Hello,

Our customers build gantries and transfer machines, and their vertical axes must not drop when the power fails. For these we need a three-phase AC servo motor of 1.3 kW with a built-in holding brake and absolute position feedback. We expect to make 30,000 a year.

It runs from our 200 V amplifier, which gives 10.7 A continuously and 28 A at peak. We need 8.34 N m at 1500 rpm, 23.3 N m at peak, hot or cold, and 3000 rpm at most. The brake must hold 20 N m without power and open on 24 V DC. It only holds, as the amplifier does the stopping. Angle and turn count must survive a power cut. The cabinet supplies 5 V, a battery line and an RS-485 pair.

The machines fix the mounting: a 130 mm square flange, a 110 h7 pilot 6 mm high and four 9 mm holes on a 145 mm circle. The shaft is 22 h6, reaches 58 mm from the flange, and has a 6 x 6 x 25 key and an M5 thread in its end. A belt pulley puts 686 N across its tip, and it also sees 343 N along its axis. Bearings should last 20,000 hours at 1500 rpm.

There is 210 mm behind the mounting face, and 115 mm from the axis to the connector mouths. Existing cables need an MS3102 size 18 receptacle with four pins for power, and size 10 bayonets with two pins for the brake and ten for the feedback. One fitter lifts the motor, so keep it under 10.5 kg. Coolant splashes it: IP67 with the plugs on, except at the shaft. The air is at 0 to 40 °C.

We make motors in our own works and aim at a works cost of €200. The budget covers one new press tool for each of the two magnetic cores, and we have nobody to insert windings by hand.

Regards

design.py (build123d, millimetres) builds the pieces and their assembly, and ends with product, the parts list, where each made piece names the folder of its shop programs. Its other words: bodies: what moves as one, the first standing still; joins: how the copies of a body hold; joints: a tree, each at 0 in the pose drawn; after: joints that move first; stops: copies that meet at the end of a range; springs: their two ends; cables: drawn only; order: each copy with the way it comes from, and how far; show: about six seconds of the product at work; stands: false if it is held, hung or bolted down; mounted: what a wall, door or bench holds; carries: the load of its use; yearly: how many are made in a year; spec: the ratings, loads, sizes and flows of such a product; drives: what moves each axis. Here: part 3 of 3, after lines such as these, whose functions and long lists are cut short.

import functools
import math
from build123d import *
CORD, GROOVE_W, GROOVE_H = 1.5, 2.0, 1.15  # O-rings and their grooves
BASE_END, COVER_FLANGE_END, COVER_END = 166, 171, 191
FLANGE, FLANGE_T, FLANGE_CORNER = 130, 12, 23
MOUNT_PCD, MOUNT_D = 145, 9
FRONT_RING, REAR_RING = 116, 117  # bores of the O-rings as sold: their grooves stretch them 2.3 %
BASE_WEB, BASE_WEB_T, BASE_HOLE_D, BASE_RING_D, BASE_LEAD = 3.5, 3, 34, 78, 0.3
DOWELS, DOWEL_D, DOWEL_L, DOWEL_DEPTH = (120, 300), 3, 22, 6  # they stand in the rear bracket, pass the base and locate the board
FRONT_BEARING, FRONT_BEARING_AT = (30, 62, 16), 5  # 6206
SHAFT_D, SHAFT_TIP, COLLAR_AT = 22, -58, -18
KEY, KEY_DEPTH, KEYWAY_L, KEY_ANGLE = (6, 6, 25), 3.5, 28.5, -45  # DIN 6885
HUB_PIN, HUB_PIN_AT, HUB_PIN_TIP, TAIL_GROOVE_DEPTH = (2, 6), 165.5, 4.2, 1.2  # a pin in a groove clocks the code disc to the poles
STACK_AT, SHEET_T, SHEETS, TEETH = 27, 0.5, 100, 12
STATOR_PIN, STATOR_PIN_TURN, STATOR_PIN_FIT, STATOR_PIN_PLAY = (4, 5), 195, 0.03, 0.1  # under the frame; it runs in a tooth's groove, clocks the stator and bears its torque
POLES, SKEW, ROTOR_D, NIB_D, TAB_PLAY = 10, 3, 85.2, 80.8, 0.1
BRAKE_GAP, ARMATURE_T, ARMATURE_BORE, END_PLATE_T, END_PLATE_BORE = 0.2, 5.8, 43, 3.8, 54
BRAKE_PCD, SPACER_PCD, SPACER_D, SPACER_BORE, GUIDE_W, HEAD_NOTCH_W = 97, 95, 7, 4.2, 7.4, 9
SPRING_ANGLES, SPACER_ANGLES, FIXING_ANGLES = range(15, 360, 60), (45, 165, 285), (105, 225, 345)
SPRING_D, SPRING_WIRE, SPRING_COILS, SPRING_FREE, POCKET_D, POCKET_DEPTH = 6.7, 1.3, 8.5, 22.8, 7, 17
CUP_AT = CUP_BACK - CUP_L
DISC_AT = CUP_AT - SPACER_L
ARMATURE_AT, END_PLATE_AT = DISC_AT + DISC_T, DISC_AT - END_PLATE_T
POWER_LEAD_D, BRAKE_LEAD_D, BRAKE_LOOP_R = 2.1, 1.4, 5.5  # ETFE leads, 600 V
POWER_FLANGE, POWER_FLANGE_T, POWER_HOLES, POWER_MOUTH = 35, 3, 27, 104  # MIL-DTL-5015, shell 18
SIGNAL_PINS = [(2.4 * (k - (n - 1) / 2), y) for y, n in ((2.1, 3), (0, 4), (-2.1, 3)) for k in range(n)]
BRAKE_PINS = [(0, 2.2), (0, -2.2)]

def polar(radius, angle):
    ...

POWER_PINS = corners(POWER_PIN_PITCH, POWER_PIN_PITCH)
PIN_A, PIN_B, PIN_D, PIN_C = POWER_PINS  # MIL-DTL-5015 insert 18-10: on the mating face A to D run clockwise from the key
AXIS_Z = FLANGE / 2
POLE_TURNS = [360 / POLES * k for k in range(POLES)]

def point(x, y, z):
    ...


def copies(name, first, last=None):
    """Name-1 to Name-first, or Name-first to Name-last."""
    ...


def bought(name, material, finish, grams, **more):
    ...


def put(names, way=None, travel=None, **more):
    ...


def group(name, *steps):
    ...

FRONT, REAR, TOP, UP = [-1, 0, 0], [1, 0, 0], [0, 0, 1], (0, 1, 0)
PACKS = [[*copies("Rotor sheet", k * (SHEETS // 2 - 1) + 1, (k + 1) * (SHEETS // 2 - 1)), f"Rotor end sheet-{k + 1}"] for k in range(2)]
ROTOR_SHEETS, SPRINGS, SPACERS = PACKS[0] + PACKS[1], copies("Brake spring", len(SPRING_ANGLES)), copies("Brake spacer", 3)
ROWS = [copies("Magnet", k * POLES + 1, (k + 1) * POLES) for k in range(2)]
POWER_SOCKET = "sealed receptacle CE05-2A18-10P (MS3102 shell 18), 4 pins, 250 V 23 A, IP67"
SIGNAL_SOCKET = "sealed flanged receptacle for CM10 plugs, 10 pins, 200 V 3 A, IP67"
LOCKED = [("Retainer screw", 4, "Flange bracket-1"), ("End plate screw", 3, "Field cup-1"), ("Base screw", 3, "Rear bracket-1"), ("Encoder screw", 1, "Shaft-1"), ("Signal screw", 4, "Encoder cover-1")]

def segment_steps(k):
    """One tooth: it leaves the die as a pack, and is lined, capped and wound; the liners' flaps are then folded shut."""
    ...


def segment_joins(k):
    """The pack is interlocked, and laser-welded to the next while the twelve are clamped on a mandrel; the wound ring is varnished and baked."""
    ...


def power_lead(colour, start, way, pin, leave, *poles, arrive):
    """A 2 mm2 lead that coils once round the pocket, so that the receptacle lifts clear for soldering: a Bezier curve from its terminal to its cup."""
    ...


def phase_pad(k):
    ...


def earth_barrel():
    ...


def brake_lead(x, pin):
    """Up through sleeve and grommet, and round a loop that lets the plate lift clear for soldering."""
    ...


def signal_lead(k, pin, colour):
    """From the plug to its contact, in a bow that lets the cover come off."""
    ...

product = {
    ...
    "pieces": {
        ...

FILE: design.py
        "Encoder dowel": {"bought": f"ISO2338 {DOWEL_D}x{DOWEL_L}"},
        "Hub pin": {"bought": f"ISO2338 {HUB_PIN[0]}x{HUB_PIN[1]}"},
        "Encoder shim": bought("shim ring DIN 988, 4 x 8 x 0.5", "steel DC01", "bright steel", 0.15),
        "Front O-ring": {"bought": f"ORING {FRONT_RING}x{CORD}"},
        "Rear O-ring": {"bought": f"ORING {REAR_RING}x{CORD}"},
        "Encoder O-ring": {"bought": f"ORING {BASE_RING_D}x{CORD}"},
        "Power receptacle": bought(POWER_SOCKET, "aluminium", "#303234 paint", 26),
        "Power contact": bought(POWER_SOCKET, "brass", "silver", 1),
        "Brake contact": bought("pin contact, size 20, with collar and solder cup, 7.5 A", "brass", "gold", 0.1),
        "Signal receptacle": bought(SIGNAL_SOCKET, "PBT", "#303234 plastic", 5),
        "Signal contact": bought(SIGNAL_SOCKET, "brass", "gold", 0.1),
        "Power gasket": bought("flange gasket MS52000, shell 18", "rubber", "black rubber", 0.4),
        "Signal gasket": bought("flange gasket for CM10, shell 10", "rubber", "black rubber", 0.2),
        "Board socket": bought("header JST B7B-PH-SM4-TB, 7 ways, upright, surface-mounted", "PA66", "white plastic", 0.5),
        "Board plug": bought("plug JST PHR-7", "PA66", "white plastic", 0.4),
        "Earth terminal": bought("crimp ring terminal M4 with locating tab, bare, 2 mm2, earth", "copper, tinned", "tinned", 0.7),
        "Earth washer": bought("spring lock washer M4, DIN 127 B, 4.1 x 7.6 x 0.9", "spring steel", "zinc steel", 0.18),
        "Brake washer": bought("spring lock washer M4, DIN 7980, 4.1 x 7 x 1.2", "spring steel", "zinc steel", 0.2),
        "Safety washer": bought("conical safety washer for M6 cap screws, 6.4 x 10 x 0.7", "spring steel", "zinc steel", 0.25),
        "Spring washer": bought("spring lock washer M3, DIN 127 B, 3.1 x 6.2 x 0.8", "spring steel", "zinc steel", 0.1),
        **{name: {"bought": size, "finish": "zinc steel"} for name, size in {
            "Frame screw": "ISO4762 M6x25", "Brake screw": "ISO4762 M4x35", "Encoder screw": "ISO4762 M4x10", "End plate screw": "ISO10642 M4x25", "Retainer screw": "ISO10642 M3x10",
            "Cover screw": "ISO7045 M3x20", "Pedestal screw": "ISO7045 M3x10", "Signal screw": "ISO7045 M3x8", "Base screw": "ISO7045 M3x8",
            "Earth screw": "ISO7045 M4x8", "Board screw": "TAPPING 2.9x9.5"}.items()},
    },
    "bodies": {
        "stator": ["Flange bracket-1", "Frame-1", "Rear bracket-1"],
        "rotor": ["Shaft-1", "Output key-1", "Bearing circlip-1", "Front bearing inner-1", "Rear bearing inner-1", *ROTOR_SHEETS, *ROWS[0], *ROWS[1], *copies("Magnet band", 2),
                  *copies("Balance disc", 2), "Lock ring-1", "Hub key-1", "Brake hub-1", "Hub circlip-1", "Encoder shim-1", "Encoder hub-1", "Hub pin-1", "Code disc-1", "Turn magnet-1", "Encoder screw-1"],
        "brake disc": ["Disc carrier-1", "Lining-1"],
        "armature": ["Armature-1"],
    },
    "joins": [
        *[join for k in range(TEETH) for join in segment_joins(k)],
        *[[a, b, "crimp"] for pack in PACKS for a, b in zip(pack, pack[1:])], *[[pack[-1], "Shaft-1", "glue"] for pack in PACKS],  # a pack is bonded along its whole bore
        ["Stator pin-1", "Frame-1", "press"],  # with sealant
        *[[magnet, PACKS[k][0], "glue"] for k in range(2) for magnet in ROWS[k]],  # each is bonded to all the sheets under it
        *[[f"Magnet band-{k + 1}", magnet, "glue"] for k in range(2) for magnet in ROWS[k]],
        ["Balance disc-1", PACKS[0][0], "glue"], ["Balance disc-2", PACKS[1][0], "glue"], ["Lock ring-1", "Shaft-1", "press"],
        ["Front bearing inner-1", "Shaft-1", "press"], ["Rear bearing inner-1", "Shaft-1", "press"], ["Front bearing outer-1", "Flange bracket-1", "press"],
        ["Output key-1", "Shaft-1", "press"], ["Hub key-1", "Shaft-1", "press"], ["Bearing circlip-1", "Shaft-1", "snap"], ["Hub circlip-1", "Shaft-1", "snap"],
        ["Oil seal-1", "Flange bracket-1", "press"], ["Dust seal-1", "Rear bracket-1", "press"], ["Bearing bush-1", "Rear bracket-1", "press"],
        *[[dowel, "Rear bracket-1", "press"] for dowel in copies("Encoder dowel", 2)], ["Hub pin-1", "Encoder hub-1", "press"],
        ["Lining-1", "Disc carrier-1", "overmould"], ["Brake potting-1", "Field cup-1", "glue"], ["Brake coil-1", "Brake potting-1", "glue"],
        ["Brake coil-1", "Brake bobbin-1", "tie"], ["Brake bobbin-1", "Brake potting-1", "glue"],
        ["Lead sleeve-1", "Field cup-1", "press"], ["Brake grommet-1", "Rear bracket-1", "press"],
        ["Code disc-1", "Encoder hub-1", "glue"], ["Turn magnet-1", "Encoder hub-1", "glue"], ["Board socket-1", "Encoder board-1", "solder"],
        ["Board plug-1", "Board socket-1", "press"],  # a friction lock that a hand pulls apart
        *[["Brake plate-1", pin, "overmould"] for pin in copies("Brake contact", len(BRAKE_PINS))],
        *[[f"Cup sleeve-{k + 1}", f"Power contact-{k + 1}", "press"] for k in range(len(POWER_PINS))],  # shrunk on
        *[[screw, piece, "glue"] for name, count, piece in LOCKED for screw in copies(name, count)],  # thread-locking adhesive
        *[[pin, f"{name} receptacle-1", "press"] for name, pins in (("Power", POWER_PINS), ("Signal", SIGNAL_PINS)) for pin in copies(f"{name} contact", len(pins))],
    ],
    "joints": [
        {"name": "shaft", "type": "hinge", "on": "stator", "moves": "rotor", "at": point(0, 0, FRONT_BEARING_AT + FRONT_BEARING[2] / 2), "axis": REAR, "after": {"brake": BRAKE_GAP}},
        {"name": "brake", "type": "slide", "on": "stator", "moves": "armature", "at": point(0, 0, ARMATURE_AT), "axis": REAR, "range": [0, BRAKE_GAP]},
        {"name": "disc float", "type": "slide", "on": "rotor", "moves": "brake disc", "at": point(0, 0, DISC_AT), "axis": REAR, "range": [0, BRAKE_GAP], "after": {"brake": BRAKE_GAP}},
    ],
    "stops": [{"joint": "brake", "at": 0, "between": ["Armature-1", "Lining-1"]}, {"joint": "brake", "at": BRAKE_GAP, "between": ["Armature-1", "Field cup-1"]},
              {"joint": "disc float", "at": 0, "between": ["Lining-1", "End plate-1"]}, {"joint": "disc float", "at": BRAKE_GAP, "between": ["Lining-1", "Armature-1"]}],
    "springs": [{"copy": name, "from": ["stator", point(*polar(BRAKE_PCD / 2, a), CUP_AT + POCKET_DEPTH)], "to": ["armature", point(*polar(BRAKE_PCD / 2, a), CUP_AT - BRAKE_GAP)]}
                for name, a in zip(SPRINGS, SPRING_ANGLES)],
    "drives": [{"joint": "shaft", "by": ["Stator coil-1", "Magnet-1"], "rated": 8.34, "peak": 23.3, "speed": 3000 * 6, "brake": True}],  # the peak is the one asked for; hot, 28 A give 24.0
    # Supplies, all from the amplifier's cabinet, which also holds the fuses, the overload trip and the stop circuit (safe torque off, brake relay and its suppressor):
    #   U, V, W: 200 V three-phase PWM, 10.7 A rated, 28 A peak: power receptacle A, B, C, 2 mm2 ETFE leads, connection ring, twelve coils in star
    #   earth: power receptacle D, 2 mm2 lead, ring terminal, lock washer and a screw of its own in the rear bracket
    #   brake: 24 V (+10 %, -0), 0.49 A: the brake plate's receptacle, two 0.3 mm2 leads, brake coil; without it the springs hold the shaft
    #   encoder: 5 V 0.2 A, 3.6 V battery, RS-485 pair and shield: signal receptacle, seven-core harness, plug on the encoder board
    "cables": [
        power_lead("red", *phase_pad(0), PIN_A, 15, (4, 54, 129), (-72, 44, 101), (9, 53, 71), arrive=20),
        power_lead("white", *phase_pad(1), PIN_B, 15, (5, 49, 97), (-33, 69, 136), (-15, 76, 58), arrive=23),
        power_lead("blue", *phase_pad(2), PIN_C, 32, (-30, 74, 87), (-5, 73, 82), (25, 67, 77), arrive=21),
        power_lead("green", *earth_barrel(), PIN_D, 18, (2, 94, 56), (61, 45, 138), (-16, 46, 94), arrive=19),
        *[brake_lead(side * BRAKE_LEAD_D / 2, pin) for side, pin in zip((1, -1), BRAKE_PINS)],
        *[signal_lead(k, SIGNAL_PINS[n], colour) for k, (n, colour) in enumerate(zip((7, 9, 3, 5, 6, 0, 2), ("red", "black", "orange", "white", "blue", "grey", "green")))],
    ],
    "order": [
        *[segment_steps(k) for k in range(TEETH)],
        group("stator ring", put("@segment 1"), *[put(f"@segment {k + 1}", REAR, 77) for k in range(1, TEETH)], put("Connection ring-1", REAR, 5)),
        *[group(f"pack {k + 1}", put(pack[0]), *[put(sheet, way, 2) for sheet in pack[1:]]) for k, (pack, way) in enumerate(zip(PACKS, (REAR, FRONT)))],  # in the die
        group("rotor", put("Shaft-1"), put("Balance disc-1", REAR, 147), put("@pack 1", REAR, 147), put("@pack 2", REAR, 120),
              *[put(magnet, [0, *polar(1, 90 + KEY_ANGLE + a + skew)], 6) for row, skew in zip(ROWS, (SKEW / 2, -SKEW / 2)) for magnet, a in zip(row, POLE_TURNS)],
              put("Magnet band-1", in_place="wound"), put("Magnet band-2", in_place="wound"), put("Balance disc-2", REAR, 95), put("Lock ring-1", REAR, 95),
              put("Hub key-1", [0, *polar(1, 90 + KEY_ANGLE)], 8), put("Brake hub-1", REAR, 75), put("Hub circlip-1", REAR, 55), put(["Rear bearing inner-1", "Rear bearing outer-1"], REAR, 35)),
        group("flange", put("Flange bracket-1"), put(["Front bearing outer-1", "Front bearing inner-1"], REAR, 25), put("Bearing retainer-1", REAR, 10),
              put(copies("Retainer screw", 4), REAR, 15), put("Front O-ring-1", REAR, 10), put("@rotor", REAR, 90), put("Bearing circlip-1", FRONT, 65)),
        group("disc", put("Disc carrier-1"), put("Lining-1", REAR, 8)),  # the lining is hot-pressed round the carrier
        group("winding", put("Brake bobbin-1"), put("Brake coil-1", in_place="wound")),
        # the disc is centred on a toothed mandrel while the end plate is screwed down
        group("brake", put("Field cup-1"), put("Lead sleeve-1", TOP, 10), put("@winding", FRONT, 25), put("Brake potting-1", in_place="poured"), put(SPRINGS, FRONT, 20), put(SPACERS, FRONT, 5),
              put("Armature-1", FRONT, 15), put("@disc", FRONT, 10), put("End plate-1", FRONT, 5), put(copies("End plate screw", 3), FRONT, 28)),
        group("rear", put("Rear bracket-1"), put("Bearing bush-1", FRONT, 80), put(copies("Encoder dowel", 2), REAR, 10), put("Wave washer-1", FRONT, 75), put("@brake", FRONT, 60),
              put(copies("Brake washer", 3), FRONT, 35), put(copies("Brake screw", 3), FRONT, 70), put("Brake grommet-1", TOP, 30), put("Rear O-ring-1", FRONT, 10)),
        group("wheel", put("Encoder hub-1"), put("Hub pin-1", [0, *polar(1, 90 + KEY_ANGLE)], 8), put("Code disc-1", REAR, 5), put("Turn magnet-1", REAR, 5)),
        group("brake connector", put(copies("Brake contact", 2)), put("Brake plate-1", TOP, 16), put("Plate gasket-1", [0, 0, -1], 10)),  # the plate is moulded round the contacts
        group("power connector", put(["Power receptacle-1", *copies("Power contact", 4)]), put(copies("Cup sleeve", 4), [0, 0, -1], 8)),
        group("cover", put("Encoder cover-1"), put("Signal gasket-1", TOP, 5), put(["Signal receptacle-1", *copies("Signal contact", 10)], TOP, 12), put(copies("Signal screw", 4), TOP, 12)),
        put("Frame-1"), put("Stator pin-1", [0, *polar(1, 90 + STATOR_PIN_TURN)], 8), put("@stator ring", REAR, 72),  # into the hot frame, along the pin
        put("@flange", FRONT, 157), put(copies("Safety washer", 4), FRONT, 10), put(copies("Frame screw", 4), FRONT, 35),
        put("@rear", REAR, 95),  # with 24 V on the brake, so that the hub centres the free disc and is turned into its teeth; the phase leads rise through the open pocket
        put(copies("Safety washer", 5, 8), REAR, 30), put(copies("Frame screw", 5, 8), REAR, 30), put("Oil seal-1", FRONT, 62), put("Dust seal-1", REAR, 20),
        put("Earth terminal-1", TOP, 20), put("Earth washer-1", TOP, 20), put("Earth screw-1", TOP, 28), put("Power gasket-1", TOP, 5), put("@power connector", TOP, 15),  # soldered while it is held above the pedestal
        put("@brake connector", TOP, 12), put(copies("Spring washer", 5, 12), TOP, 5), put(copies("Pedestal screw", 8), TOP, 14),
        group("base", put("Encoder base-1"), put("Encoder O-ring-1", FRONT, 5), put("Encoder O-ring-2", REAR, 12)), put("@base", REAR, 22), put(copies("Base screw", 3), REAR, 20),
        put("Encoder shim-1", REAR, 10), put("@wheel", REAR, 16), put("Encoder screw-1", REAR, 14),
        group("board", put("Encoder board-1"), put("Board socket-1", REAR, 5)), put("@board", REAR, 6), put(copies("Board screw", 3), REAR, 12), put("Board plug-1", REAR, 8),  # the offset to the poles is stored now
        put("@cover", REAR, 25), put(copies("Spring washer", 4), REAR, 22), put(copies("Cover screw", 4), REAR, 24), put("Output key-1", [0, *polar(1, 90 + KEY_ANGLE)], 8),
    ],
    "show": [{"move": {"brake": BRAKE_GAP}, "seconds": 0.3}, {"move": {"disc float": BRAKE_GAP / 2}, "seconds": 0.1}, {"move": {"shaft": 720}, "seconds": 2.2}, {"move": {"shaft": 630}, "seconds": 0.8},
             {"move": {"shaft": 0}, "seconds": 2.2}, {"move": {"disc float": 0}, "seconds": 0.1}, {"move": {"brake": 0}, "seconds": 0.3}],
    "stands": False,
    "mounted": ["Flange bracket-1"],
    "carries": [{"on": ["Shaft-1"], "newtons": 686}],
    "spec": {"size": [COVER_END - SHAFT_TIP, FLANGE, AXIS_Z + POWER_MOUTH], "grams": 9200, "volts": 200, "watts": 1300, "ip": 67, "mates": [["Flange bracket-1", f"PCD {MOUNT_PCD}"]],
             "loads": [{"on": "Shaft-1", "newtons": 686, "way": [0, 0, -1], "at": point(0, 0, SHAFT_TIP)}, {"on": "Shaft-1", "newtons": 343, "way": REAR, "at": point(0, 0, SHAFT_TIP)},
                       {"joint": "shaft", "newton_metres": 23.3}]},
}
